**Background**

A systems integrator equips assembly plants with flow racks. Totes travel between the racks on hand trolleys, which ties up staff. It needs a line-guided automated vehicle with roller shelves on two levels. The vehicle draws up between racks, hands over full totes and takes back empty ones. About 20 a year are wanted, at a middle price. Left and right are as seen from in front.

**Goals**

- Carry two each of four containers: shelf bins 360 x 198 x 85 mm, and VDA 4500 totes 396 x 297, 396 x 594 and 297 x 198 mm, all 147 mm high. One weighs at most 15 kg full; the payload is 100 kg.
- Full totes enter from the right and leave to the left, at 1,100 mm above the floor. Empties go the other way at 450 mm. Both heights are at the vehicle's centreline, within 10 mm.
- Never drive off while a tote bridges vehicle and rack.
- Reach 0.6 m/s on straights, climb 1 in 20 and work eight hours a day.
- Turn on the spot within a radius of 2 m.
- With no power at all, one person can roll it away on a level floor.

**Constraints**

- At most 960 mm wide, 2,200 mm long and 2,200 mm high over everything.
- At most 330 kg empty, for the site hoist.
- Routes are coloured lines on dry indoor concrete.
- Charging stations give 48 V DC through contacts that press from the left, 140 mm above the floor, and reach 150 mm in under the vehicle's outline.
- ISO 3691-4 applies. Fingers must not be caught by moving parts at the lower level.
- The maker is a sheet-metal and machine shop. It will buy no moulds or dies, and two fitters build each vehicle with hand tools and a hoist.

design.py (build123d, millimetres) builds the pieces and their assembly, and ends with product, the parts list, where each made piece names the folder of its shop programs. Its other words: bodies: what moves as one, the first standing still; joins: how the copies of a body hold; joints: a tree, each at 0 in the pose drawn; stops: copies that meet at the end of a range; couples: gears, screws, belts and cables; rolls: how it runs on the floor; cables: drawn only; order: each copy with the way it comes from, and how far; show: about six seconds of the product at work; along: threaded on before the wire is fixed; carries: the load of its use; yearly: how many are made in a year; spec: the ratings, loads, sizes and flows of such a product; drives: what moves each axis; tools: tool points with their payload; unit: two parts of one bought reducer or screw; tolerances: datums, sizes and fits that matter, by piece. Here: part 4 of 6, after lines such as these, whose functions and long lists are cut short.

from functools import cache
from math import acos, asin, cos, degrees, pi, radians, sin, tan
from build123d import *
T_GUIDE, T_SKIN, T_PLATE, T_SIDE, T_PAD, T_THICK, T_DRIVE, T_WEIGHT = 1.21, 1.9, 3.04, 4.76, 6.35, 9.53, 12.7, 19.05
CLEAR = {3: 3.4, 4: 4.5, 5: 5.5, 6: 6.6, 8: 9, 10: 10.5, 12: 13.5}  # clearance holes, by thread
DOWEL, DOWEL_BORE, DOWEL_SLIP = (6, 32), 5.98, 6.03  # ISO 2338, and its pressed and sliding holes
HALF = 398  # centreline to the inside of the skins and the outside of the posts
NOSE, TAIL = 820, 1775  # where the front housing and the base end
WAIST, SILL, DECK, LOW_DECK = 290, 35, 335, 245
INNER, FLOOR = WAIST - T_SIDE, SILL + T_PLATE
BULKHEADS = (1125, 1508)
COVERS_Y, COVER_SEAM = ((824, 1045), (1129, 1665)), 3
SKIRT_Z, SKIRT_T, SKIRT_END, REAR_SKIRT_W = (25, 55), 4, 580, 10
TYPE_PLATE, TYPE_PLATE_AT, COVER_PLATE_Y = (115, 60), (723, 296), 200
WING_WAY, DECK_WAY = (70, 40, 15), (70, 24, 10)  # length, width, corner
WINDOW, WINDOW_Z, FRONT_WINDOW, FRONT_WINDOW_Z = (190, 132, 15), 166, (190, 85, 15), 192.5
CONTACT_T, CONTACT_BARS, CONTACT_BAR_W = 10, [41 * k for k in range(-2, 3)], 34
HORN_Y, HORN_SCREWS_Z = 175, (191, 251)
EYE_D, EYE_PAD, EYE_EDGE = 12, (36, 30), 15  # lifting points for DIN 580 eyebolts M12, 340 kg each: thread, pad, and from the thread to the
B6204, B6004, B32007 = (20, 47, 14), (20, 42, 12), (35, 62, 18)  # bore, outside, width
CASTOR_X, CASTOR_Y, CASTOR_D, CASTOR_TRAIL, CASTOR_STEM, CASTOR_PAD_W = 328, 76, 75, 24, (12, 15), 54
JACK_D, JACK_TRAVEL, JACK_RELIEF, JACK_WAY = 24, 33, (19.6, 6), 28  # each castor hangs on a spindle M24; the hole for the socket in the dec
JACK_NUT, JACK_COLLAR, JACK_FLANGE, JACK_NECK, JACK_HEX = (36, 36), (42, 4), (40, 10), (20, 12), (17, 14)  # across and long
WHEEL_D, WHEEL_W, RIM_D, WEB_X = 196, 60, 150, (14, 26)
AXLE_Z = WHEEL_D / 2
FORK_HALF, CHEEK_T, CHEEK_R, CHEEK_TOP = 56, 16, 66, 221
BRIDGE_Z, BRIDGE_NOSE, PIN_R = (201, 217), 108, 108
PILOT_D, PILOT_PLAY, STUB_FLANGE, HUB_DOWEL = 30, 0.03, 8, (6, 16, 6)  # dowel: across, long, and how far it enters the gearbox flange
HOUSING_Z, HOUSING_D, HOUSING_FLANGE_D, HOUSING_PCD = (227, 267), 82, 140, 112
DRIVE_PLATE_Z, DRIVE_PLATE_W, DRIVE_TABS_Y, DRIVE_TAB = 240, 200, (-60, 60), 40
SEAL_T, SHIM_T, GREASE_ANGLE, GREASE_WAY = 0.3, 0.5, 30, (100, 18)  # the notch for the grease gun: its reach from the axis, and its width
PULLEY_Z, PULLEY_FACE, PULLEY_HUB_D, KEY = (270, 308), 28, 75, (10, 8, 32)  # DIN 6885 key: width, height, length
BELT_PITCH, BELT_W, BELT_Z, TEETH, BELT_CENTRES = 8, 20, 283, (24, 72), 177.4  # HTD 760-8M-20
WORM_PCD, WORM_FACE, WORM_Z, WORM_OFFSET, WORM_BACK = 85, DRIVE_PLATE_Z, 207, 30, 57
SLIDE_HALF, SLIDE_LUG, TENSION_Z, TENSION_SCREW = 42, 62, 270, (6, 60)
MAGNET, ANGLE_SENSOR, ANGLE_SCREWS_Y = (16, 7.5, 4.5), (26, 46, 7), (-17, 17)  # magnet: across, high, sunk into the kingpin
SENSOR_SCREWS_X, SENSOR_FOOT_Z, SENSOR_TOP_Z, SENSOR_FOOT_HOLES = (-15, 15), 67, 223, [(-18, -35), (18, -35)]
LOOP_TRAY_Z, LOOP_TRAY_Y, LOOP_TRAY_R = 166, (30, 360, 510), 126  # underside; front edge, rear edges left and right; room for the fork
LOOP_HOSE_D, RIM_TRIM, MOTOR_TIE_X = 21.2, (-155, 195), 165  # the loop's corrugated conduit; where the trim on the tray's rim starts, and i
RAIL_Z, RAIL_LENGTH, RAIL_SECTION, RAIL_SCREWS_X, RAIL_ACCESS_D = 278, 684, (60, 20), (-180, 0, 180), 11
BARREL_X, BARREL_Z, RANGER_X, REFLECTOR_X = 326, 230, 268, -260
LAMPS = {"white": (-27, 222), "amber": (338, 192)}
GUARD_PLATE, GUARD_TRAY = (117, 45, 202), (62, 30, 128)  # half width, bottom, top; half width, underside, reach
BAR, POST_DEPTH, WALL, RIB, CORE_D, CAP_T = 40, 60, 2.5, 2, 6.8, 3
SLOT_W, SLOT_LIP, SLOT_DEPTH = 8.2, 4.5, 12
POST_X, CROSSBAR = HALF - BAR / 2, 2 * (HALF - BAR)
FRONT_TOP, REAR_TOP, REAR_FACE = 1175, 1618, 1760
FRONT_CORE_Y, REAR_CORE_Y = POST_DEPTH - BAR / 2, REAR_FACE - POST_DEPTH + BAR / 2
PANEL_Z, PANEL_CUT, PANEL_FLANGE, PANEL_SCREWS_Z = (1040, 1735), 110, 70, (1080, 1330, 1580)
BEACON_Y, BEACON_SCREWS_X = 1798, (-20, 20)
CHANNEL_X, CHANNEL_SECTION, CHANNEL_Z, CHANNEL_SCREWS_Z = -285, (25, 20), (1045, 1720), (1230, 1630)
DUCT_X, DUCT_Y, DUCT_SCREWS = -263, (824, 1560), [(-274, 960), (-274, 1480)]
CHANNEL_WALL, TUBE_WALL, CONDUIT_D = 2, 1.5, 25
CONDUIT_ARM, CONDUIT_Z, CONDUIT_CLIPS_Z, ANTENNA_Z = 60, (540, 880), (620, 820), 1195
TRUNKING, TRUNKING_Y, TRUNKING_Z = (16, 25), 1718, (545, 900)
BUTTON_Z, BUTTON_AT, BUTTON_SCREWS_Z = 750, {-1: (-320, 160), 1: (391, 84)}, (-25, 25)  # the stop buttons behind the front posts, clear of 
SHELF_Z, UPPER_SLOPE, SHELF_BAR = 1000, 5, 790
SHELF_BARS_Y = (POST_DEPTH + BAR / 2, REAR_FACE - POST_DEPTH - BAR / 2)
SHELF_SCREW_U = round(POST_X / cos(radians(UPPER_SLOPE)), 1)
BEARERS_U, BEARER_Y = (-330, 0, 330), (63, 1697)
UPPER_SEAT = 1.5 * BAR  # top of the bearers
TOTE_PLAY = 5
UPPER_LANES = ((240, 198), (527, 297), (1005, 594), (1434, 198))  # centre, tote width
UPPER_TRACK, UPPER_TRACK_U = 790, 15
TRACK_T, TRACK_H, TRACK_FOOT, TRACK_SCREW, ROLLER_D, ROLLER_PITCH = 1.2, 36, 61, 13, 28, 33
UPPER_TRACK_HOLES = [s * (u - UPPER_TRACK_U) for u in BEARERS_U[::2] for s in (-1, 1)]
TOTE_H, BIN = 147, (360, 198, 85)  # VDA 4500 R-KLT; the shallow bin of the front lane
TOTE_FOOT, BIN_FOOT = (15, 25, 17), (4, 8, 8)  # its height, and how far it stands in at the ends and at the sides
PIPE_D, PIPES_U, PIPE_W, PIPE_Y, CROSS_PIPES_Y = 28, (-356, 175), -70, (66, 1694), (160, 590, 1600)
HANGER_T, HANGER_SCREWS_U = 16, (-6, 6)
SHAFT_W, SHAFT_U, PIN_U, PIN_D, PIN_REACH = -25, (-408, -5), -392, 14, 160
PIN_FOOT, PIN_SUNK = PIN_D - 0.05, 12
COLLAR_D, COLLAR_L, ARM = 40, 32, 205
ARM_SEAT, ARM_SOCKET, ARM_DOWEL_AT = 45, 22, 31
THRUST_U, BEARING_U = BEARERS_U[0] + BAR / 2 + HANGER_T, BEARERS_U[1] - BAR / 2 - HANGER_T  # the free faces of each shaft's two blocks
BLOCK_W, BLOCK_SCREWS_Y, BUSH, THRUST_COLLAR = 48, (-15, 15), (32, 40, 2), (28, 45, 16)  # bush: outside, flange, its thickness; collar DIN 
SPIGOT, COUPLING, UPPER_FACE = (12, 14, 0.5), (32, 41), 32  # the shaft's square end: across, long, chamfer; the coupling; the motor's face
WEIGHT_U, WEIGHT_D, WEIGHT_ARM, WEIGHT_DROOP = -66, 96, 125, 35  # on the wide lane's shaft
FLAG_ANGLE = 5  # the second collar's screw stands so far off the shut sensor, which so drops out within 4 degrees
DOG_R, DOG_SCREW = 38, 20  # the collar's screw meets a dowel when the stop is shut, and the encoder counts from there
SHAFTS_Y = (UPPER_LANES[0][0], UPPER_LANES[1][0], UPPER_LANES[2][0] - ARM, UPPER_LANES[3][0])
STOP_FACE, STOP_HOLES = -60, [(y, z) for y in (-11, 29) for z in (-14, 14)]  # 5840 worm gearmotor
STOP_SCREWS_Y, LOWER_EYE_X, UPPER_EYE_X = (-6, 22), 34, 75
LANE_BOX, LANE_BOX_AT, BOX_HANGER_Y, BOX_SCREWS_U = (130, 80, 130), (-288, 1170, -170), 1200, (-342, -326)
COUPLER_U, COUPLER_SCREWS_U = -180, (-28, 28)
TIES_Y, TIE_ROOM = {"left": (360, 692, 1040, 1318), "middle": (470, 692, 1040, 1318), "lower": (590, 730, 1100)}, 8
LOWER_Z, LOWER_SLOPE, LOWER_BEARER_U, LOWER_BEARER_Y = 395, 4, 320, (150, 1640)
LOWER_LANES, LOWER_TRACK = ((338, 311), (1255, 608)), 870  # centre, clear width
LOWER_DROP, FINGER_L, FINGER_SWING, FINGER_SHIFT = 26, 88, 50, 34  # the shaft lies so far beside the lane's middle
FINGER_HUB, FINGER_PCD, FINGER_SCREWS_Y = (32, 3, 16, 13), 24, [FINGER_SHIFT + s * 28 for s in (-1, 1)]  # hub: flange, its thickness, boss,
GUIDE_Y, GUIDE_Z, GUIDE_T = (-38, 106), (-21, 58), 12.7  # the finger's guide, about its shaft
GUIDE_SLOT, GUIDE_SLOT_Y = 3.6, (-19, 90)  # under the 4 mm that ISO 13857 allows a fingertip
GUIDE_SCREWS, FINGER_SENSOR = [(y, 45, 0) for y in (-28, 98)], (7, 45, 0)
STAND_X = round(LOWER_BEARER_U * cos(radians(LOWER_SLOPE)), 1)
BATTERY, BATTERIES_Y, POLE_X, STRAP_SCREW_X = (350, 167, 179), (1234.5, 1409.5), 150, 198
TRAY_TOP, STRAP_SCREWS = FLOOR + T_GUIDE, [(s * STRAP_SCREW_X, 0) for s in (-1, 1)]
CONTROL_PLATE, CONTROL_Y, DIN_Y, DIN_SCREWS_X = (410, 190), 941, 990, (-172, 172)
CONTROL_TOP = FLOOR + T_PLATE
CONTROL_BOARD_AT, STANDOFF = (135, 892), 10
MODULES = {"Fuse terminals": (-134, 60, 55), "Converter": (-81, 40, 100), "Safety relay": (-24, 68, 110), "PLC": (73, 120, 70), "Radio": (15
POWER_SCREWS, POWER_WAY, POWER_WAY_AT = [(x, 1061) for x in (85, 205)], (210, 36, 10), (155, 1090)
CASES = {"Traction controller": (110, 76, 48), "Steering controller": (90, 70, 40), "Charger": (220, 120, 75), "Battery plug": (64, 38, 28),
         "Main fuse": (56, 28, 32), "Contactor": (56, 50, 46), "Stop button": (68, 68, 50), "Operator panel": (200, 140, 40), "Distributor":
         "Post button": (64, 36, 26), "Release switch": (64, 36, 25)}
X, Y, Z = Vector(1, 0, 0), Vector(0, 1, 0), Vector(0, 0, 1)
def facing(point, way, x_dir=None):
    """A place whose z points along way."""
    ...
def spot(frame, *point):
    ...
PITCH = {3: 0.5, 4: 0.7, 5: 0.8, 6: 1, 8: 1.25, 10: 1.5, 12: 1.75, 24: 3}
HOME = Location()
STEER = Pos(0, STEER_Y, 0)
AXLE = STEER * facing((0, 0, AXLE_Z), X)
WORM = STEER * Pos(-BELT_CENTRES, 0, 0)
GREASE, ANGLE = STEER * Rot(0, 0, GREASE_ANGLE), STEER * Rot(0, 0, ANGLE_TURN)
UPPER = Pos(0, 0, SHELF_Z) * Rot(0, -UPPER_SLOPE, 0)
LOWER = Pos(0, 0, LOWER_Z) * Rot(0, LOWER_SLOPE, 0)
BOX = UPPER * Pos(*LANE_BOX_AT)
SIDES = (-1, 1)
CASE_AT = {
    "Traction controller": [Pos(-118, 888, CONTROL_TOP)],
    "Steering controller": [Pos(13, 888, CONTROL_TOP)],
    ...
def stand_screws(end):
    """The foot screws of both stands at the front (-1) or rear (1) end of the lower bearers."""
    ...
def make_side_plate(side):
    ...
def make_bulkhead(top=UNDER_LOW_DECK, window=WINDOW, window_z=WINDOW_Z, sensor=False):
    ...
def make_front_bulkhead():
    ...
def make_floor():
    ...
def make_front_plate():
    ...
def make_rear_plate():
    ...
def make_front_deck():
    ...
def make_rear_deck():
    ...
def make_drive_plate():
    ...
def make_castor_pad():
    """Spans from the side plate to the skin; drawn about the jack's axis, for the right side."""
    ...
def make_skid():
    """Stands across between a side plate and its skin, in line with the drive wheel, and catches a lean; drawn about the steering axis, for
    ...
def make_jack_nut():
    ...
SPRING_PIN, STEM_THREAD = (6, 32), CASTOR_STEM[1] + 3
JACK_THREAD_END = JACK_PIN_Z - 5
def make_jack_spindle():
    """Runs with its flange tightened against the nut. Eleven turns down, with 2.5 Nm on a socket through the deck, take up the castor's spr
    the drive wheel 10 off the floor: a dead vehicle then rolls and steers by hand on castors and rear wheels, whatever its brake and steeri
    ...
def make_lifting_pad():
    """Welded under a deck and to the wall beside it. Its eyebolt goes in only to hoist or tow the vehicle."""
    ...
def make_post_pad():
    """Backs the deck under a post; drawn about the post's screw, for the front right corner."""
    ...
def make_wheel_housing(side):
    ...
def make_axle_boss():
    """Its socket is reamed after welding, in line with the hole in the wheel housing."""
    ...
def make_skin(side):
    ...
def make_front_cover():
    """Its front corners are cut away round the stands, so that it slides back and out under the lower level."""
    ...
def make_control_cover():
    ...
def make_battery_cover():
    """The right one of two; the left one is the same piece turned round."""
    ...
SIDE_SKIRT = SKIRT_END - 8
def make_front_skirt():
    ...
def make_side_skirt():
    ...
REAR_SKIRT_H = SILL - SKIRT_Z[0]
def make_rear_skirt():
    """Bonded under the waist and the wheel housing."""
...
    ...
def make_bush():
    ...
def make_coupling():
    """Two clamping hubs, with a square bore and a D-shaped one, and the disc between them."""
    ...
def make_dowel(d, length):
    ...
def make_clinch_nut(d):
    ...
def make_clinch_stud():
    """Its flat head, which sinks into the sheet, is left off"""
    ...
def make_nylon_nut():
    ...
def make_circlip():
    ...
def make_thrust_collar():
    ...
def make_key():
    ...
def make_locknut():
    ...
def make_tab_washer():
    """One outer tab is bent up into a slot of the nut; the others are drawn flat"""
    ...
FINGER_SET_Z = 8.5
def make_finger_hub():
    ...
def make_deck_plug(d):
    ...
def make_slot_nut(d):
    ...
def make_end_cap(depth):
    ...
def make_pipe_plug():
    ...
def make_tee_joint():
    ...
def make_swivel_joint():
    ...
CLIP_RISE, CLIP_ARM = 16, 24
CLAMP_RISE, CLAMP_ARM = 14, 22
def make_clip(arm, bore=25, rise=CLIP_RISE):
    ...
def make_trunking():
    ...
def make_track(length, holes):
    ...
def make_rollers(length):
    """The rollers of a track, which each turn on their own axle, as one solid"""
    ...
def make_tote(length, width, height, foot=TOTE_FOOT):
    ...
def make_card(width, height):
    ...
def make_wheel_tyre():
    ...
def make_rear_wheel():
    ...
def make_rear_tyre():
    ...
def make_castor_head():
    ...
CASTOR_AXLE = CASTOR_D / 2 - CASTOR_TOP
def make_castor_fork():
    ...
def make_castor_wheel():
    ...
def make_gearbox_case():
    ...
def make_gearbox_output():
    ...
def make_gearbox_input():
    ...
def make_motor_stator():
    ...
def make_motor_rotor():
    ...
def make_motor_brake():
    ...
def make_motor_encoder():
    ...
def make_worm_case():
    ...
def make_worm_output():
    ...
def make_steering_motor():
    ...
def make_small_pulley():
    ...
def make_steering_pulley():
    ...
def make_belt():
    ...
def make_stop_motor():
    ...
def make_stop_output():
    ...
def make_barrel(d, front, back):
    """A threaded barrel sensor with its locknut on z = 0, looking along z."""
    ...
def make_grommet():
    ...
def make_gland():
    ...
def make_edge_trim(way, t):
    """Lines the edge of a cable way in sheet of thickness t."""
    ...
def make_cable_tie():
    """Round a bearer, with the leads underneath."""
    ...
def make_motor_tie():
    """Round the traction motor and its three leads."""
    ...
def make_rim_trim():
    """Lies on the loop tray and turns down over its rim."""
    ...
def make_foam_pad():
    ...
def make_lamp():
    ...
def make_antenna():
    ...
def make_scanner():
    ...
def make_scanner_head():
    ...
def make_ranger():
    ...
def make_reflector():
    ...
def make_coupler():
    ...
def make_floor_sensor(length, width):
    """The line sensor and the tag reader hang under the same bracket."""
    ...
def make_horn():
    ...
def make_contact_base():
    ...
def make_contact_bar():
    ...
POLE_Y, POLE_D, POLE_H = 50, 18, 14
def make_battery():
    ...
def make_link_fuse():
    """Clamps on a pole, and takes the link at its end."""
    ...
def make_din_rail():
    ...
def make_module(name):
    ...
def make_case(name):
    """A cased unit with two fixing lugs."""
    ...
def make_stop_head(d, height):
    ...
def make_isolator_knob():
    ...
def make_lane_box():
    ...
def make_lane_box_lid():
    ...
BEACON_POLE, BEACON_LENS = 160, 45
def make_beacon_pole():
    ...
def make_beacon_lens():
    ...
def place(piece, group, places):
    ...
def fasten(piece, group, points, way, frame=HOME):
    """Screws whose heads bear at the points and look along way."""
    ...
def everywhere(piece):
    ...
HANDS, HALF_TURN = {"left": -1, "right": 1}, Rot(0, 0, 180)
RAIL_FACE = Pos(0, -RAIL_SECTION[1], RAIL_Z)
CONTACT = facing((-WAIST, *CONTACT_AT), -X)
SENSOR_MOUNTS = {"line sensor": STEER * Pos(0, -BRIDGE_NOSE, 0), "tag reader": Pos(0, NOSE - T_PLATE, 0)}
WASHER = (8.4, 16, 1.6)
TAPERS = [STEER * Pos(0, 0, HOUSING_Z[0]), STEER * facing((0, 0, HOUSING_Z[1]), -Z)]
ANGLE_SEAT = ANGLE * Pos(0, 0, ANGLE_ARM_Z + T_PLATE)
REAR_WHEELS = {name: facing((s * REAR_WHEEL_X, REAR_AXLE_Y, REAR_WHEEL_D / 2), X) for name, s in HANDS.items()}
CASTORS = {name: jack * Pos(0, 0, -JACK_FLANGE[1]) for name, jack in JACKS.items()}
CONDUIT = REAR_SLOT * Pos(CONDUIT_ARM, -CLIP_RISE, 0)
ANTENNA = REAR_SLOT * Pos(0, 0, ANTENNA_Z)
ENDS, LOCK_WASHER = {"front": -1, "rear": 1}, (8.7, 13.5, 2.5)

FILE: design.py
for (name, end), y in zip(ENDS.items(), SHELF_BARS_Y):
    inner_face = y - end * BAR / 2
    bolts = [(s * SHELF_SCREW_U, y + end * (BAR / 2 - WALL), 0) for s in SIDES]
    fasten("Cap screw M8x12", name, bolts, Y * -end, UPPER)
    place("Slot nut M8", name + " posts", [facing(spot(UPPER, *p) + Y * (end * WALL), Y * -end) for p in bolts])
    fasten("Rivet nut M5", name, [(u + offset, inner_face, 0) for u in PIPES_U for offset in HANGER_SCREWS_U], Y * -end, UPPER)
    place("Slot nut M8", name + " shelf bar", [UPPER * facing((u, y, BAR / 2), Z, Y) for u in BEARERS_U])
    fasten("Lock washer", name, [(u, y, UPPER_SEAT - SLOT_DEPTH) for u in BEARERS_U], Z, UPPER)
    fasten("Cap screw M8x40", name, [(u, y, UPPER_SEAT - SLOT_DEPTH + LOCK_WASHER[2]) for u in BEARERS_U], Z, UPPER)
    place("Bar cap", name, [UPPER * facing((u, BEARER_Y[end > 0], BAR), Y * end) for u in BEARERS_U])
    place("Pipe hanger", name, [UPPER * facing((u, inner_face, PIPE_W), Y * end, X * -end) for u in PIPES_U])
    fasten("Cap screw M5x25", name + " hangers", [(u + offset, inner_face - end * HANGER_T, 0) for u in PIPES_U for offset in HANGER_SCREWS_U], Y * -end, UPPER)
    fasten("Set screw M6x6", name, [(u, inner_face - end * HANGER_T / 2, PIPE_W - HANGER_R) for u in PIPES_U], -Z, UPPER)
    place("Pipe plug", name, [UPPER * facing((u, PIPE_Y[end > 0], PIPE_W), Y * end) for u in PIPES_U])
BEARERS = dict(zip(("Stop bearer-1", "Middle bearer-1", "Upper bearer-1"), [UPPER * facing((u, BEARER_Y[1], BAR), -Y) for u in BEARERS_U]))
TIED = {"left": ("Stop bearer-1", UPPER * Pos(BEARERS_U[0], 0, BAR)), "middle": ("Middle bearer-1", UPPER * Pos(BEARERS_U[1], 0, BAR)),
        "lower": ("Lower bearer-2", LOWER * Pos(LOWER_BEARER_U, 0, 0))}
for name, (_, axis) in TIED.items():
    place("Cable tie", name, [axis * facing((0, y, 0), -Y) for y in TIES_Y[name]])
for (name, s), u in zip(HANDS.items(), PIPES_U):
    place("Long pipe", name, [UPPER * facing((u, PIPE_Y[0], PIPE_W), Y)])
    place("Tee joint", name, [UPPER * Pos(u, y, PIPE_W) * Rot(0, 0, 90 + 90 * s) for y in CROSS_PIPES_Y])
place("Cross pipe", "all", [UPPER * facing((sum(PIPES_U) / 2 - CROSS_PIPE / 2, y, PIPE_W), X) for y in CROSS_PIPES_Y])
place("Swivel joint", "all", [UPPER * Pos(PIPES_U[0], y, PIPE_W) for y in SHAFTS_Y])
COUPLER = UPPER * facing((COUPLER_U, POST_DEPTH, 0), -Y)
fasten("Cap screw M5x25", "coupler", [(u, 0, 16) for u in COUPLER_SCREWS_U], Z, COUPLER)
fasten("Rivet nut M5", "coupler", [(u, 0, 0) for u in COUPLER_SCREWS_U], Z, COUPLER)
place("Slot nut M6", "box hanger", [UPPER * Pos(BEARERS_U[0], BOX_HANGER_Y, UPPER_SEAT)])
fasten("Button screw M6x12", "box hanger", [(BEARERS_U[0], BOX_HANGER_Y, UPPER_SEAT + T_SIDE)], Z, UPPER)
fasten("Button screw M5x10", "lane box", [(u, BOX_HANGER_Y, LANE_BOX_AT[2] + LANE_BOX[2] / 2 + T_SIDE) for u in BOX_SCREWS_U], Z, UPPER)

# Lower level
place("Lower bearer", "all", [LOWER * facing((s * LOWER_BEARER_U, LOWER_BEARER_Y[1], 0), -Y) for s in SIDES])
for (name, end), y, deck in zip(ENDS.items(), LOWER_BEARER_Y, (DECK, LOW_DECK)):
    fasten("Cap screw M8x25", name + " stands", [(s * LOWER_BEARER_U, y + end * T_PLATE, 0) for s in SIDES], Y * end, LOWER)
    fasten("Button screw M6x12", name + " stands", [(*p, deck + T_PLATE) for p in stand_screws(end)], Z)

# Roller tracks, each on its guide
LEVELS = {
    "Upper": (UPPER * Pos(0, 0, UPPER_SEAT), UPPER_TRACK_U, BEARERS_U[::2], [(y, width + 2 * TOTE_PLAY) for y, width in UPPER_LANES]),
    "Lower": (LOWER * Pos(0, 0, BAR / 2), 0, (-LOWER_BEARER_U, LOWER_BEARER_U), LOWER_LANES),
}
for level, (seat, middle, bearers, lanes) in LEVELS.items():
    guides = [seat * Pos(middle, y + s * clear / 2, 0) * Rot(0, 0, 90 + 90 * s) for y, clear in lanes for s in SIDES]
    fixings = [(u, y + s * (clear / 2 - TRACK_SCREW)) for y, clear in lanes for s in SIDES for u in bearers]
    low = 2 if level == "Upper" else 0  # the bins' lane has low guides
    place("Bin guide", level, guides[:low])
    place(level + " guide", "all", guides[low:])
    place(level + " track", "all", [guide * Pos(0, 0, T_GUIDE) for guide in guides])
    place(level + " rollers", "all", everywhere(level + " track"))
    place("Slot nut M6", level + " tracks", [seat * Pos(u, y, 0) for u, y in fixings])
    fasten("Button screw M6x12", level + " tracks", [(u, y, T_GUIDE + TRACK_T) for u, y in fixings], Z, seat)

# Stops: the bracket's place, the drop to the shaft, the way the motor points, the shaft's turn, the axis and angle of its swing.
WIDE_LANE, BLOCKS = 2, ("Thrust block", "Bearing block")
STOPS = {f"upper stop {k + 1}": (LEVELS["Upper"][0] * Pos(0, y, 0), UPPER_SEAT - SHAFT_W, 1, -90 * (k == WIDE_LANE), -X, 45 if k == WIDE_LANE else 60)
         for k, y in enumerate(SHAFTS_Y)}

STOPS |= {f"lower stop {k + 1}": (LEVELS["Lower"][0] * Pos(LOWER_BEARER_U, y + FINGER_SHIFT, 0) * HALF_TURN, LOWER_DROP, -1, -FINGER_SWING, X, FINGER_SWING)
          for k, (y, _) in enumerate(LOWER_LANES)}
UPPER_STOPS, LOWER_STOPS = list(STOPS)[:4], list(STOPS)[4:]
DOG_ANGLE, PIN_SCREW = degrees(asin((CAP_HEAD[8] + DOWEL[0] + 0.04) / 2 / DOG_R)), PIN_FOOT / 2 + 8
for name, (bracket, drop, way, turn, _, _) in STOPS.items():
    axis, face = bracket * Pos(0, 0, -drop), UPPER_FACE if name in UPPER_STOPS else STOP_FACE
    shaft = axis * Rot(turn, 0, 0)
    place("Upper motor bracket" if way > 0 else "Lower motor bracket", name, [bracket])
    place("Stop motor", name, [axis * Pos(face, 0, 0) * Rot(90 - 90 * way, 0, 0)])
    place("Stop motor shaft", name, [shaft * Pos(face, 0, 0)])
    screws_at, thick = (FINGER_SCREWS_Y, T_SIDE) if name in LOWER_STOPS else (STOP_SCREWS_Y, T_PLATE)
    place("Slot nut M6", name, [bracket * Pos(0, y, 0) for y in screws_at])
    fasten("Button screw M6x12", name, [(0, y, thick) for y in screws_at], Z, bracket)
    if name in LOWER_STOPS:
        wall = axis * facing((face - T_PLATE, 0, 0), X)
        finger = shaft * facing((face - T_PLATE - GUIDE_SLOT / 2, 0, 0), X)
        hub = finger * facing((0, 0, -T_PLATE / 2), -Z)
        for piece, where in (("Stop plate", wall), ("Finger guide", wall), ("Stop finger", finger), ("Finger hub", hub)):
            place(piece, name, [where])
        fasten("Sunk screw M4x10", name, STOP_PLATE_HOLES, -Z, wall)
        fasten("Button screw M6x20", name, [(y, z, -GUIDE_T) for y, z, _ in GUIDE_SCREWS], -Z, wall)
        fasten("Finger sensor", name, [Vector(FINGER_SENSOR) + Z * (T_PLATE + T_SIDE)], Z, wall)
        fasten("Button screw M4x6", name, [(x, y, FINGER_HUB[1]) for x, y in FINGER_HOLES], Z, hub)
        fasten("Set screw M4x5", name, [(0, FINGER_HUB[2] / 2, FINGER_SET_Z)], Y, hub)
        place("Photocell", name, [bracket * Pos(LOWER_EYE_X, FINGER_SHIFT, T_SIDE)])
        continue
    fasten("Cap screw M4x10", name, [(face - T_PLATE, y, z) for y, z in STOP_HOLES], -X, axis)
    place("Stop shaft", name, [shaft * facing((SHAFT_U[0], 0, 0), X)])
    place("Coupling", name, [shaft * facing((SHAFT_U[1] - SPIGOT[1] + 1, 0, 0), X)])
    fasten("Set screw M6x8", name, [(PIN_U - PIN_SCREW, 0, 0)], -X, axis)
    place("Stop pin", name, [axis * Pos(PIN_U, ARM if turn else 0, 0)])
    if turn:
        place("Arm joint", name, [shaft * facing((PIN_U + COLLAR_L / 2, 0, 0), X)])
        place("Stop arm", name, [shaft * Pos(PIN_U, 0, 0)])
        fasten("Dowel", "arm", [(PIN_U + COLLAR_L / 2, ARM_DOWEL_AT, 0)], -X, axis)
        fasten("Set screw M6x8", "arm", [(PIN_U, ARM + PIN_SCREW, 0)], Y, axis)
        place("Counterweight", name, [axis * facing((WEIGHT_U, 0, 0), X)])
        fasten("Cap screw M6x20", "counterweight", [(WEIGHT_U, 0, WEIGHT_BOSS)], Z, axis)
    place("Stop collar", name, [axis * (facing((PIN_U, ARM, 0), Y, -X) if turn else facing((PIN_U, 0, 0), X))])
    for piece, u, s, angle in zip(BLOCKS, (THRUST_U, BEARING_U), (1, -1), (-DOG_ANGLE, 180 - FLAG_ANGLE)):
        block, collar = axis * facing((u, 0, 0), X * s, Y * s), axis * Pos(u + s * (BUSH[2] + 0.1 + THRUST_COLLAR[2] / 2), 0, 0) * Rot(angle, 0, 0)
        end = f"{name} {piece}"
        place(piece, name, [block])
        place("Bush", end, [block])
        fasten("Rivet nut M6", end, [(x, y, -HANGER_T) for x, y, _ in BLOCK_SCREWS], Z, block)
        fasten("Cap screw M6x20", end, [(x, y, -BLOCK_COUNTERBORE[1]) for x, y, _ in BLOCK_SCREWS], Z, block)
        place("Thrust collar", end, [collar * facing((0, 0, 0), X)])
        fasten("Cap screw M8x20", end, [(0, 0, PIPE_D / 2 + DOG_SCREW)], Z, collar)
    fasten("Dowel", name, [(THRUST_U - HANGER_T, 0, DOG_R)], X, axis)
    fasten("Shut sensor", name, [(BEARING_U + HANGER_T, 0, -DOG_R)], X, axis)
for name, (y, _) in zip(UPPER_STOPS, UPPER_LANES):
    tab = UPPER * Pos(BEARERS_U[0], y, UPPER_SEAT)
    place("Photocell tab", name, [tab])
    place("Photocell", name, [tab * Pos(UPPER_EYE_X, 0, T_PLATE)])
place("Slot nut M6", "photocells", everywhere("Photocell tab"))
place("Button screw M6x12", "photocells", [tab * Pos(0, 0, T_PLATE) for tab in everywhere("Photocell tab")])

# Totes, two to a lane, against the pins
TOTES = {"Bin": BIN, "Middle tote": (396, 297, TOTE_H), "Large tote": (396, 594, TOTE_H), "Small tote": (297, 198, TOTE_H)}
ROLLER_TOP, TOTE_FRONT = UPPER_SEAT + T_GUIDE + TRACK_H, PIN_U + PIN_D / 2
CARDS = {"Bin": (150, 42, 61), "Middle tote": (130, 85, 92), "Large tote": (150, 85, 85), "Small tote": (130, 85, 85)}  # width, height, middle above the rollers
for (name, (length, width, height)), (y, _) in zip(TOTES.items(), UPPER_LANES):
    place(name, "all", [UPPER * Pos(TOTE_FRONT + length * (k + 0.5), y, ROLLER_TOP) for k in range(2)])
    place(name + " card", "all", [everywhere(name)[0] * facing((-length / 2, 0, CARDS[name][2]), -X)])
place("Label holder", "all", [tote * facing((0, -TOTES["Middle tote"][1] / 2, TOTE_H - 32), -Y) for tote in everywhere("Middle tote")])


def copies(piece, part):
    return [where * part for where in everywhere(piece)]


if __name__ == "__main__":
    bulkhead, side_skirt, sensor_tab = make_bulkhead(), make_side_skirt(), make_sensor_tab()
    rear_wheel, rear_tyre, rear_skirt, battery_cover = make_rear_wheel(), make_rear_tyre(), make_rear_skirt(), make_battery_cover()
    castor_head, castor_fork, castor_wheel = make_castor_head(), make_castor_fork(), make_castor_wheel()
    taper_cone, taper_cup, battery, contact_bar = make_taper_cone(), make_taper_cup(), make_battery(), make_contact_bar()
    barrel_sensor, stop_button, stop_head = make_barrel(18, 45, 20), make_case("Stop button"), make_stop_head(40, 24)
    bearing_seal, contactor, post_button, post_head = make_bearing_seal(), make_case("Contactor"), make_case("Post button"), make_stop_head(32, 22)
    assembly = Compound(children=[
        Pos(0, 0, SILL) * make_floor(),  # Floor-1
        HOME * make_side_plate(-1),  # Left side plate-1
        HOME * make_side_plate(1),  # Right side plate-1
        Pos(0, NOSE, 0) * make_front_bulkhead(),  # Front bulkhead-1
        *[Pos(0, y, 0) * bulkhead for y in BULKHEADS],  # Bulkhead
        STEER * Pos(0, 0, DRIVE_PLATE_Z) * make_drive_plate(),  # Drive plate-1
        HOME * make_front_plate(),  # Front plate-1
        Pos(0, TAIL, 0) * make_rear_plate(),  # Rear plate-1
        *copies("Castor pad", make_castor_pad()),  # Castor pad
        *copies("Skid", make_skid()),  # Skid
        *copies("Jack nut", make_jack_nut()),  # Jack nut
        HOME * make_wheel_housing(-1),  # Left wheel housing-1
        HOME * make_wheel_housing(1),  # Right wheel housing-1
        *copies("Axle boss", make_axle_boss()),  # Axle boss
        Pos(0, 0, DECK) * make_front_deck(),  # Front deck-1
        Pos(0, 0, LOW_DECK) * make_rear_deck(),  # Rear deck-1
        *copies("Post pad", make_post_pad()),  # Post pad
        *copies("Lifting pad", make_lifting_pad()),  # Lifting pad
        HOME * make_skin(-1),  # Left skin-1
        HOME * make_skin(1),  # Right skin-1
        Pos(0, 0, DECK) * make_front_cover(),  # Front cover-1
        Pos(0, 0, LOW_DECK) * make_control_cover(),  # Control cover-1
        *[where * battery_cover for where in (Pos(0, 0, LOW_DECK), Pos(0, sum(COVERS_Y[1]), LOW_DECK) * HALF_TURN)],  # Battery cover
        facing((0, T_PLATE + SKIRT_T, SKIRT_Z[0]), -Y) * make_front_skirt(),  # Front skirt-1
        *[facing((x, SKIRT_END - SIDE_SKIRT / 2, SKIRT_Z[0]), X) * side_skirt for x in (-HALF, HALF - SKIRT_T)],  # Side skirt
        *[Pos(0, 0, SILL - REAR_SKIRT_H / 2) * Rot(0, 90 - 90 * s, 0) * rear_skirt for s in SIDES],  # Rear skirt
        *copies("Type plate", make_card(*TYPE_PLATE)),  # Type plate
        *copies("Eye plug", make_deck_plug(CLEAR[EYE_D])),  # Eye plug
        *copies("Jack plug", make_deck_plug(JACK_WAY)),  # Jack plug
        HOME * make_scanner_guard(),  # Scanner guard-1
        Pos(0, GUARD_TRAY[0] - GUARD_TRAY[2], GUARD_TRAY[1] + T_PLATE) * make_scanner_bumper(),  # Scanner bumper-1
        Pos(0, -T_PLATE, 0) * make_scanner(),  # Scanner-1
        Pos(0, -60, 0) * make_scanner_head(),  # Scanner head-1
        facing((-RAIL_LENGTH / 2, 0, RAIL_Z), X, Z) * make_sensor_rail(),  # Sensor rail-1
        *[RAIL_FACE * facing((s * BARREL_X, 0, 0), -Y) * sensor_tab for s in SIDES],  # Sensor tab
        *[RAIL_FACE * facing((s * BARREL_X, -T_PLATE, BARREL_Z - RAIL_Z), -Y) * barrel_sensor for s in SIDES],  # Barrel sensor
        RAIL_FACE * facing((RANGER_X, 0, 0), -Y) * make_ranger(),  # Distance sensor-1
        RAIL_FACE * facing((REFLECTOR_X, 0, 0), -Y) * make_reflector(),  # Reflector-1
        facing((LAMPS["white"][0], 0, LAMPS["white"][1]), -Y) * make_lamp(),  # White lamp-1
        facing((LAMPS["amber"][0], 0, LAMPS["amber"][1]), -Y) * make_lamp(),  # Amber lamp-1
        *copies("Grommet", make_grommet()),  # Grommet
        *copies("Wing trim", make_edge_trim(WING_WAY, T_SIDE)),  # Wing trim
        *copies("Front window trim", make_edge_trim(FRONT_WINDOW, T_PLATE)),  # Front window trim
        *copies("Window trim", make_edge_trim(WINDOW, T_PLATE)),  # Window trim
        *copies("Deck trim", make_edge_trim(DECK_WAY, T_PLATE)),  # Deck trim
        facing((*POWER_WAY_AT, LOW_DECK), -Z) * make_edge_trim(POWER_WAY, T_PLATE),  # Power trim-1
        facing((-HALF, HORN_Y, sum(HORN_SCREWS_Z) / 2), X) * make_horn(),  # Horn-1
        CONTACT * make_contact_base(),  # Contact plate-1
        *[CONTACT * Pos(0, y, CONTACT_T) * contact_bar for y in CONTACT_BARS],  # Contact bar

        STEER * make_bearing_housing(),  # Bearing housing-1
        *[where * taper_cone for where in TAPERS],  # Taper bearing cone
        *[where * taper_cup for where in TAPERS],  # Taper bearing cup
        *[where * Rot(180, 0, 0) * bearing_seal for where in TAPERS],  # Bearing seal
        TAPERS[0] * Pos(0, 0, B32007[2]) * make_cone_spacer(),  # Cone spacer-1
        TAPERS[1] * Pos(0, 0, B32007[2]) * make_ring(B32007[0] + 0.1, 45, SHIM_T),  # Shim-1
        *copies("Grease nipple", make_grease_nipple()),  # Grease nipple
        STEER * make_kingpin(),  # Kingpin-1
        STEER * Pos(0, 0, HOUSING_Z[1] + SEAL_T) * make_pulley_spacer(),  # Pulley spacer-1
        STEER * Pos(B32007[0] / 2 - KEY_SUNK, 0, KEY_Z) * make_key(),  # Key-1
        STEER * Pos(0, 0, PULLEY_Z[0]) * make_steering_pulley(),  # Steering pulley-1
        STEER * Pos(0, 0, PULLEY_Z[1]) * make_tab_washer(),  # Tab washer-1
        STEER * Pos(0, 0, LOCKNUT_Z) * make_locknut(),  # Locknut-1
        STEER * Pos(0, 0, KINGPIN_TOP - MAGNET[2]) * make_round([(0, 0), (MAGNET[0] - 0.1, 0), (MAGNET[0] - 0.1, MAGNET[1]), (0, MAGNET[1])]),  # Angle magnet-1
        ANGLE * make_angle_bracket(),  # Angle bracket-1
        ANGLE_SEAT * make_angle_sensor(),  # Angle sensor-1
        STEER * Pos(0, 0, BELT_Z - BELT_W / 2) * make_belt(),  # Belt-1
        WORM * make_motor_slide(),  # Motor slide-1
        WORM * make_worm_case(),  # Worm gearbox-1
        WORM * make_worm_output(),  # Worm gearbox shaft-1
        WORM * facing((-WORM_OFFSET, 0, WORM_Z), Y) * make_steering_motor(),  # Steering motor-1
        WORM * make_small_pulley(),  # Small pulley-1
        WORM * facing((T_PLATE - SLIDE_LUG, 0, TENSION_Z), X) * make_tension_screw(),  # Tension screw-1
        STEER * Pos(0, 0, BRIDGE_Z[0]) * make_fork_bridge(),  # Fork bridge-1
        STEER * Pos(0, PIN_R, BRIDGE_Z[0] + 1) * make_dowel(12, 35),  # Limit pin-1
        STEER * facing((FORK_HALF, 0, AXLE_Z), X) * make_gear_cheek(),  # Gear cheek-1
        STEER * facing((-BRIDGE_HALF, 0, AXLE_Z), X) * make_bearing_cheek(),  # Bearing cheek-1
        AXLE * Pos(0, 0, STUB_BEARING) * make_ring(B6004[0], 27, B6004[2]),  # Stub bearing inner-1
        AXLE * Pos(0, 0, STUB_BEARING) * make_ring(27.6, *B6004[1:]),  # Stub bearing outer-1
        AXLE * Pos(0, 0, STUB_BEARING) * make_circlip(),  # Circlip-1
        AXLE * make_stub_axle(),  # Stub axle-1
        AXLE * make_wheel_hub(),  # Wheel hub-1
        AXLE * Pos(*OUTPUT_DOWEL, WEB_X[1] + HUB_DOWEL[2] - HUB_DOWEL[1]) * make_dowel(*HUB_DOWEL[:2]),  # Hub dowel-1
        AXLE * make_wheel_tyre(),  # Drive tyre-1
        AXLE * make_gearbox_case(),  # Gearbox case-1
        AXLE * make_gearbox_output(),  # Gearbox output-1
        AXLE * make_gearbox_input(),  # Gearbox input-1
        AXLE * make_motor_stator(),  # Traction stator-1
        AXLE * make_motor_rotor(),  # Traction rotor-1
        AXLE * make_motor_brake(),  # Traction brake-1
        AXLE * make_motor_encoder(),  # Traction encoder-1
        AXLE * Pos(0, 0, MOTOR_TIE_X) * make_motor_tie(),  # Motor tie-1
        *copies("Sensor bracket", make_sensor_bracket()),  # Sensor bracket
        SENSOR_MOUNTS["line sensor"] * Pos(0, 0, SENSOR_FOOT_Z) * make_floor_sensor(160, 45),  # Line sensor-1
        SENSOR_MOUNTS["tag reader"] * Pos(0, 0, SENSOR_FOOT_Z) * make_floor_sensor(110, 70),  # Tag reader-1
        *copies("Proximity sensor", make_barrel(12, 32, T_DRIVE + 1)),  # Proximity sensor
        *copies("Cable clip", make_clip(CLIP_ARM)),  # Cable clip
        *copies("Loop clamp", make_clip(CLAMP_ARM, LOOP_HOSE_D, CLAMP_RISE)),  # Loop clamp
        HOME * make_loop_tray(),  # Loop tray-1
        STEER * Pos(0, 0, LOOP_TRAY_Z + T_SKIN) * Rot(0, 0, RIM_TRIM[0]) * make_rim_trim(),  # Rim trim-1

        *copies("Rear axle", make_rear_axle()),  # Rear axle
        *[where * rear_wheel for where in REAR_WHEELS.values()],  # Rear wheel
        *[where * rear_tyre for where in REAR_WHEELS.values()],  # Rear tyre
        *copies("Wheel bearing inner", make_ring(B6204[0], 28.6, B6204[2])),  # Wheel bearing inner
        *copies("Wheel bearing outer", make_ring(29.2, *B6204[1:])),  # Wheel bearing outer
        *copies("Wheel spacer", make_wheel_spacer()),  # Wheel spacer
        *copies("Jack spindle", make_jack_spindle()),  # Jack spindle
        *copies("Spring pin", make_ring(3.6, SPRING_PIN[0] + 0.04, SPRING_PIN[1])),  # Spring pin
        *[where * castor_head for where in CASTORS.values()],  # Castor head
        *[where * castor_fork for where in CASTORS.values()],  # Castor fork
        *[where * facing((0, CASTOR_TRAIL, CASTOR_AXLE), X) * castor_wheel for where in CASTORS.values()],  # Castor wheel

        *copies("Battery tray", make_battery_tray()),  # Battery tray
        *[Pos(0, y, TRAY_TOP) * Rot(0, 0, 180 * k) * battery for k, y in enumerate(BATTERIES_Y)],  # Battery
        Pos(-POLE_X, BATTERIES_Y[0] + POLE_Y, TRAY_TOP + BATTERY[2]) * make_link_fuse(),  # Link fuse-1
        *copies("Battery strap", make_battery_strap()),  # Battery strap
        *copies("Foam pad", make_foam_pad()),  # Foam pad
        CASE_AT["Charger"][0] * make_case("Charger"),  # Charger-1
        Pos(0, 0, FLOOR) * make_control_plate(),  # Control plate-1
        CASE_AT["Traction controller"][0] * make_case("Traction controller"),  # Traction controller-1
        CASE_AT["Steering controller"][0] * make_case("Steering controller"),  # Steering controller-1
        Pos(0, DIN_Y, CONTROL_TOP) * make_din_rail(),  # DIN rail-1
        Pos(MODULES["Fuse terminals"][0], DIN_Y, CONTROL_TOP) * make_module("Fuse terminals"),  # Fuse terminals-1
        Pos(MODULES["Converter"][0], DIN_Y, CONTROL_TOP) * make_module("Converter"),  # Converter-1
        Pos(MODULES["Safety relay"][0], DIN_Y, CONTROL_TOP) * make_module("Safety relay"),  # Safety relay-1
        Pos(MODULES["PLC"][0], DIN_Y, CONTROL_TOP) * make_module("PLC"),  # PLC-1
        Pos(MODULES["Radio"][0], DIN_Y, CONTROL_TOP) * make_module("Radio"),  # Radio-1
        *copies("Lane board", make_lane_board()),  # Lane board
        *copies("Standoff", make_ring(3, 4.2, STANDOFF)),  # Standoff
        HOME * make_power_back(),  # Power box back-1
        HOME * make_power_hood(),  # Power box hood-1
        CASE_AT["Battery plug"][0] * make_case("Battery plug"),  # Battery plug-1
        CASE_AT["Isolator"][0] * make_case("Isolator"),  # Isolator-1
        CASE_AT["Isolator"][0] * make_isolator_knob(),  # Isolator knob-1
        CASE_AT["Main fuse"][0] * make_case("Main fuse"),  # Main fuse-1
        *[where * contactor for where in CASE_AT["Contactor"]],  # Contactor
        *[where * stop_button for where in CASE_AT["Stop button"]],  # Stop button
        *[where * Pos(0, 0, CASES["Stop button"][2]) * stop_head for where in CASE_AT["Stop button"]],  # Stop button head
        *[where * post_button for where in CASE_AT["Post button"]],  # Post button
        *[where * Pos(0, 0, CASES["Post button"][2]) * post_head for where in CASE_AT["Post button"]],  # Post button head
        Pos(0, 0, BUTTON_Z) * make_button_bracket(-1),  # Left button bracket-1
        Pos(0, 0, BUTTON_Z) * make_button_bracket(1),  # Right button bracket-1
        CASE_AT["Release switch"][0] * make_case("Release switch"),  # Release switch-1
        facing((DUCT_X, DUCT_Y[0], LOW_DECK + BAR), Y) * make_duct(),  # Cable duct-1

        Pos(-STAND_X, LOWER_BEARER_Y[0], DECK) * make_stand(-1, -1),  # Front left stand-1
        Pos(STAND_X, LOWER_BEARER_Y[0], DECK) * make_stand(-1, 1),  # Front right stand-1
        Pos(-STAND_X, LOWER_BEARER_Y[1], LOW_DECK) * HALF_TURN * make_stand(1, -1),  # Rear left stand-1
        Pos(STAND_X, LOWER_BEARER_Y[1], LOW_DECK) * HALF_TURN * make_stand(1, 1),  # Rear right stand-1
        *copies("Lower bearer", make_lower_bearer()),  # Lower bearer
        *copies("Lower guide", make_lower_guide()),  # Lower guide
        *copies("Lower track", make_track(LOWER_TRACK, (-LOWER_BEARER_U, LOWER_BEARER_U))),  # Lower track
        *copies("Lower rollers", make_rollers(LOWER_TRACK)),  # Lower rollers
        Pos(-POST_X, FRONT_CORE_Y, DECK) * make_front_post(-1),  # Front left post-1
        Pos(POST_X, FRONT_CORE_Y, DECK) * make_front_post(1),  # Front right post-1
        Pos(-POST_X, REAR_CORE_Y, LOW_DECK) * HALF_TURN * make_rear_post(-1),  # Rear left post-1
        Pos(POST_X, REAR_CORE_Y, LOW_DECK) * HALF_TURN * make_rear_post(1),  # Rear right post-1
        *copies("Crossbar", make_crossbar()),  # Crossbar
        *copies("Post cap", make_end_cap(POST_DEPTH)),  # Post cap
        HOME * make_post_guard(-1),  # Left post guard-1
        HOME * make_post_guard(1),  # Right post guard-1
        UPPER * facing((-SHELF_BAR / 2, SHELF_BARS_Y[0], 0), X) * make_shelf_bar(-1),  # Front shelf bar-1
        UPPER * facing((-SHELF_BAR / 2, SHELF_BARS_Y[1], 0), X) * make_shelf_bar(1),  # Rear shelf bar-1
        BEARERS["Stop bearer-1"] * make_stop_bearer(),  # Stop bearer-1
        BEARERS["Middle bearer-1"] * make_middle_bearer(),  # Middle bearer-1
        BEARERS["Upper bearer-1"] * make_upper_bearer(),  # Upper bearer-1
        *copies("Bar cap", make_end_cap(BAR)),  # Bar cap
        *copies("Upper guide", make_upper_guide()),  # Upper guide
        *copies("Bin guide", make_bin_guide()),  # Bin guide
        *copies("Upper track", make_track(UPPER_TRACK, UPPER_TRACK_HOLES)),  # Upper track
        *copies("Upper rollers", make_rollers(UPPER_TRACK)),  # Upper rollers
        *copies("Pipe hanger", make_pipe_hanger()),  # Pipe hanger
        *copies("Long pipe", make_long_pipe()),  # Long pipe
        *copies("Cross pipe", make_cross_pipe()),  # Cross pipe
        *copies("Pipe plug", make_pipe_plug()),  # Pipe plug
        *copies("Tee joint", make_tee_joint()),  # Tee joint
        *copies("Swivel joint", make_swivel_joint()),  # Swivel joint
        *copies("Upper motor bracket", make_upper_motor_bracket()),  # Upper motor bracket
        *copies("Lower motor bracket", make_lower_motor_bracket()),  # Lower motor bracket
        *copies("Stop motor", make_stop_motor()),  # Stop motor
        *copies("Stop motor shaft", make_stop_output()),  # Stop motor shaft
        *copies("Stop shaft", make_stop_shaft()),  # Stop shaft
        *copies("Stop collar", make_stop_collar()),  # Stop collar
        *copies("Stop pin", make_stop_pin()),  # Stop pin
        *copies("Stop arm", make_stop_arm()),  # Stop arm
        *copies("Arm joint", make_arm_joint()),  # Arm joint
        *copies("Thrust block", make_thrust_block()),  # Thrust block
        *copies("Bearing block", make_bearing_block()),  # Bearing block
        *copies("Bush", make_bush()),  # Bush
        *copies("Coupling", make_coupling()),  # Coupling
        *copies("Counterweight", make_counterweight()),  # Counterweight
        *copies("Shut sensor", make_barrel(12, 24, HANGER_T + 1.5)),  # Shut sensor
        *copies("Thrust collar", make_thrust_collar()),  # Thrust collar
        *copies("Dowel", make_dowel(*DOWEL)),  # Dowel
        *copies("Stop finger", make_stop_finger()),  # Stop finger
        *copies("Finger guide", make_finger_guide()),  # Finger guide
        *copies("Stop plate", make_stop_plate()),  # Stop plate
        *copies("Finger hub", make_finger_hub()),  # Finger hub
        *copies("Finger sensor", make_barrel(12, 30, FINGER_SENSOR_SUNK)),  # Finger sensor

        *copies("Photocell tab", make_photocell_tab()),  # Photocell tab
        *copies("Cable tie", make_cable_tie()),  # Cable tie
        *copies("Photocell", make_barrel(12, 22, 22)),  # Photocell
        *copies("Gap tab", make_gap_tab()),  # Gap tab
        *copies("Gap sensor", make_barrel(12, 30, 22)),  # Gap sensor
        UPPER * Pos(0, BOX_HANGER_Y, 0) * make_box_hanger(),  # Box hanger-1
        BOX * make_lane_box(),  # Lane box-1
        BOX * make_lane_box_lid(),  # Lane box lid-1
        COUPLER * make_coupler(),  # Optical coupler-1
        HOME * make_rear_panel(),  # Rear panel-1
        Pos(CHANNEL_X, REAR_FACE - CHANNEL_SECTION[1], CHANNEL_Z[0]) * make_panel_channel(),  # Panel channel-1
        CASE_AT["Operator panel"][0] * make_case("Operator panel"),  # Operator panel-1
        CASE_AT["Distributor"][0] * make_case("Distributor"),  # Distributor-1
        Pos(0, BEACON_Y, PANEL_Z[1]) * make_beacon_pole(),  # Beacon pole-1
        Pos(0, BEACON_Y, PANEL_Z[1] + BEACON_POLE) * make_beacon_lens(),  # Green beacon-1
        Pos(0, BEACON_Y, PANEL_Z[1] + BEACON_POLE + BEACON_LENS) * make_beacon_lens(),  # Amber beacon-1
        facing((0, BEACON_Y, PANEL_Z[1] - T_PLATE), -Z) * make_gland(),  # Gland-1
        CONDUIT * Pos(0, 0, CONDUIT_Z[0]) * make_conduit(),  # Conduit-1
        *copies("Conduit clip", make_clip(CONDUIT_ARM)),  # Conduit clip
        Pos(TRUNKING[0] / 2 - CROSSBAR / 2, TRUNKING_Y, TRUNKING_Z[0]) * make_trunking(),  # Trunking-1
        ANTENNA * make_antenna_bracket(),  # Antenna bracket-1
        ANTENNA * Pos(0, -30, 0) * make_antenna(),  # Antenna-1

        *copies("Bin", make_tote(*TOTES["Bin"], BIN_FOOT)),  # Bin
        *copies("Middle tote", make_tote(*TOTES["Middle tote"])),  # Middle tote
        *copies("Large tote", make_tote(*TOTES["Large tote"])),  # Large tote
        *copies("Small tote", make_tote(*TOTES["Small tote"])),  # Small tote
        *copies("Bin card", make_card(*CARDS["Bin"][:2])),  # Bin card
        *copies("Middle tote card", make_card(*CARDS["Middle tote"][:2])),  # Middle tote card
        *copies("Large tote card", make_card(*CARDS["Large tote"][:2])),  # Large tote card
        *copies("Small tote card", make_card(*CARDS["Small tote"][:2])),  # Small tote card
        *copies("Label holder", make_card(205, 68)),  # Label holder

        *copies("Cap screw M3x8", make_cap_screw(3, 8)),  # Cap screw M3x8
        *copies("Cap screw M4x10", make_cap_screw(4, 10)),  # Cap screw M4x10
        *copies("Cap screw M4x12", make_cap_screw(4, 12)),  # Cap screw M4x12
        *copies("Cap screw M5x20", make_cap_screw(5, 20)),  # Cap screw M5x20
        *copies("Cap screw M5x25", make_cap_screw(5, 25)),  # Cap screw M5x25
        *copies("Cap screw M6x16", make_cap_screw(6, 16)),  # Cap screw M6x16
        *copies("Cap screw M6x20", make_cap_screw(6, 20)),  # Cap screw M6x20
        *copies("Cap screw M6x30", make_cap_screw(6, 30)),  # Cap screw M6x30
        *copies("Cap screw M8x12", make_cap_screw(8, 12)),  # Cap screw M8x12
        *copies("Cap screw M8x20", make_cap_screw(8, 20)),  # Cap screw M8x20
        *copies("Cap screw M8x25", make_cap_screw(8, 25)),  # Cap screw M8x25
        *copies("Cap screw M8x30", make_cap_screw(8, 30)),  # Cap screw M8x30
        *copies("Cap screw M8x40", make_cap_screw(8, 40)),  # Cap screw M8x40
        *copies("Cap screw M10x12", make_cap_screw(10, 12)),  # Cap screw M10x12
        *copies("Cap screw M10x25", make_cap_screw(10, 25)),  # Cap screw M10x25
        *copies("Sunk screw M4x10", make_sunk_screw(4, 10)),  # Sunk screw M4x10
        *copies("Button screw M4x6", make_button_screw(4, 6)),  # Button screw M4x6
        *copies("Button screw M4x10", make_button_screw(4, 10)),  # Button screw M4x10
        *copies("Button screw M5x8", make_button_screw(5, 8)),  # Button screw M5x8
        *copies("Button screw M5x10", make_button_screw(5, 10)),  # Button screw M5x10
        *copies("Button screw M5x12", make_button_screw(5, 12)),  # Button screw M5x12
        *copies("Button screw M6x12", make_button_screw(6, 12)),  # Button screw M6x12
        *copies("Button screw M6x16", make_button_screw(6, 16)),  # Button screw M6x16
        *copies("Button screw M6x20", make_button_screw(6, 20)),  # Button screw M6x20
        *copies("Axle screw", make_button_screw(10, 100)),  # Axle screw
        *copies("Set screw M4x5", make_set_screw(4, 5)),  # Set screw M4x5
        *copies("Set screw M5x10", make_set_screw(5, 10)),  # Set screw M5x10
        *copies("Set screw M6x6", make_set_screw(6, 6)),  # Set screw M6x6
        *copies("Set screw M6x8", make_set_screw(6, 8)),  # Set screw M6x8
        *copies("Duct spacer", make_hex_spacer(BAR - CHANNEL_WALL)),  # Duct spacer
        *copies("Channel spacer", make_hex_spacer(CHANNEL_SECTION[1] - CHANNEL_WALL)),  # Channel spacer
        *copies("Washer", make_ring(*WASHER)),  # Washer
        *copies("Lock washer", make_ring(*LOCK_WASHER)),  # Lock washer
        *copies("Clinch nut M5", make_clinch_nut(5)),  # Clinch nut M5
        *copies("Clinch nut M6", make_clinch_nut(6)),  # Clinch nut M6
        *copies("Clinch stud", make_clinch_stud()),  # Clinch stud
        *copies("Nylon nut", make_nylon_nut()),  # Nylon nut
        *copies("Rivet nut M5", make_rivet_nut(5)),  # Rivet nut M5
        *copies("Rivet nut M6", make_rivet_nut(6)),  # Rivet nut M6
        *copies("Slot nut M5", make_slot_nut(5)),  # Slot nut M5
        *copies("Slot nut M6", make_slot_nut(6)),  # Slot nut M6
        *copies("Slot nut M8", make_slot_nut(8)),  # Slot nut M8
    ])


# ---------------------------------------------------------------- pieces

S235, DC01, DX51D, C45, FREE_STEEL = "mild steel S235", "steel DC01", "galvanised steel DX51D", "steel C45", "free-cutting steel 11SMnPb30"
SHEET_ALU, PLATE_ALU, PROFILE_ALU = "aluminium 5052-H32", "aluminium 6061-T6", "aluminium 6063-T6"
YELLOW, DARK, LIGHT, ZINC, ANODISED, BLACK = "#dcc000 paint", "#3c3e42 paint", "#c6c9c6 paint", "zinc steel", "anodised aluminium", "black plastic"
WELDMENT = ["Floor", "Left side plate", "Right side plate", "Front bulkhead", "Bulkhead", "Drive plate", "Front plate", "Rear plate", "Castor pad", "Post pad",
            "Left wheel housing", "Right wheel housing", "Axle boss", "Front deck", "Rear deck", "Left skin", "Right skin", "Jack nut", "Lifting pad", "Skid"]
STANDS = ["Front left stand", "Front right stand", "Rear left stand", "Rear right stand"]
POSTS = ["Front left post", "Front right post", "Rear left post", "Rear right post"]
MADE = [
    (S235, YELLOW, WELDMENT),
    (DC01, YELLOW, ["Left post guard", "Right post guard", "Power box hood", "Power box back"]),
    (SHEET_ALU, DARK, ["Front cover", "Control cover", "Battery cover"]),
    (SHEET_ALU, LIGHT, ["Rear panel"]),
    (SHEET_ALU, "aluminium", ["Sensor bracket", "Loop tray"]),
    ("stainless steel 304", "stainless steel", ["Angle bracket"]),
    ("rubber EPDM", "black rubber", ["Front skirt", "Side skirt", "Rear skirt"]),
    (S235, DARK, ["Scanner guard", "Scanner bumper", "Sensor tab", "Antenna bracket"]),
    (S235, "blackened steel", ["Counterweight"]),
    (S235, ZINC, [*STANDS, "Upper motor bracket", "Lower motor bracket", "Box hanger", "Stop plate", "Stop finger", "Photocell tab", "Gap tab", "Motor slide",
                  "Left button bracket", "Right button bracket"]),
    (DX51D, ZINC, ["Upper guide", "Bin guide", "Lower guide", "Battery tray", "Battery strap", "Control plate"]),
    (PROFILE_ALU, DARK, ["Sensor rail", "Cable duct", "Conduit"]),
    (PROFILE_ALU, ANODISED, [*POSTS, "Crossbar", "Front shelf bar", "Rear shelf bar", "Upper bearer", "Middle bearer", "Stop bearer", "Lower bearer",
                             "Long pipe", "Cross pipe", "Panel channel"]),
    (PLATE_ALU, "aluminium", ["Fork bridge", "Gear cheek", "Bearing cheek", "Stop shaft", "Stop arm", "Finger guide"]),
    (PLATE_ALU, "black anodised aluminium", ["Pipe hanger", "Thrust block", "Bearing block", "Arm joint"]),
    (C45, "blackened steel", ["Kingpin", "Bearing housing", "Wheel hub", "Stub axle", "Rear axle", "Jack spindle"]),
    (FREE_STEEL, ZINC, ["Pulley spacer", "Cone spacer", "Wheel spacer", "Stop pin"]),
    ("acetal (POM)", BLACK, ["Stop collar"]),
    ("FR4", "green plastic", ["Lane board"]),
]
PIECES = {name: {"folder": name.lower().replace(" ", "_"), "material": material, "finish": finish} for material, finish, names in MADE for name in names}


def thread(d, start, way, length, male=False, pitch=None):
    return {"male": male, "d": d, "pitch": pitch or PITCH[d], "from": list(start), "to": list(Vector(start) + way * length)}


def bought(name, what, finish, material, grams, threads=(), **more):
    PIECES[name] = {"bought": what, "finish": finish, "material": material, "grams": grams, **({"threads": list(threads)} if threads else {}), **more}


PIECES["Jack nut"]["threads"] = [thread(JACK_D, (0, 0, 0), Z, JACK_NUT[1])]
PIECES["Jack spindle"]["threads"] = [thread(JACK_D, (0, 0, JACK_RELIEF[1]), Z, JACK_THREAD_END - JACK_RELIEF[1], True),
                                     thread(CASTOR_STEM[0], (0, 0, -JACK_FLANGE[1]), Z, STEM_THREAD)]
STANDARDS = {"Cap screw": "ISO4762", "Button screw": "ISO7380", "Sunk screw": "ISO10642", "Set screw": "ISO4026"}
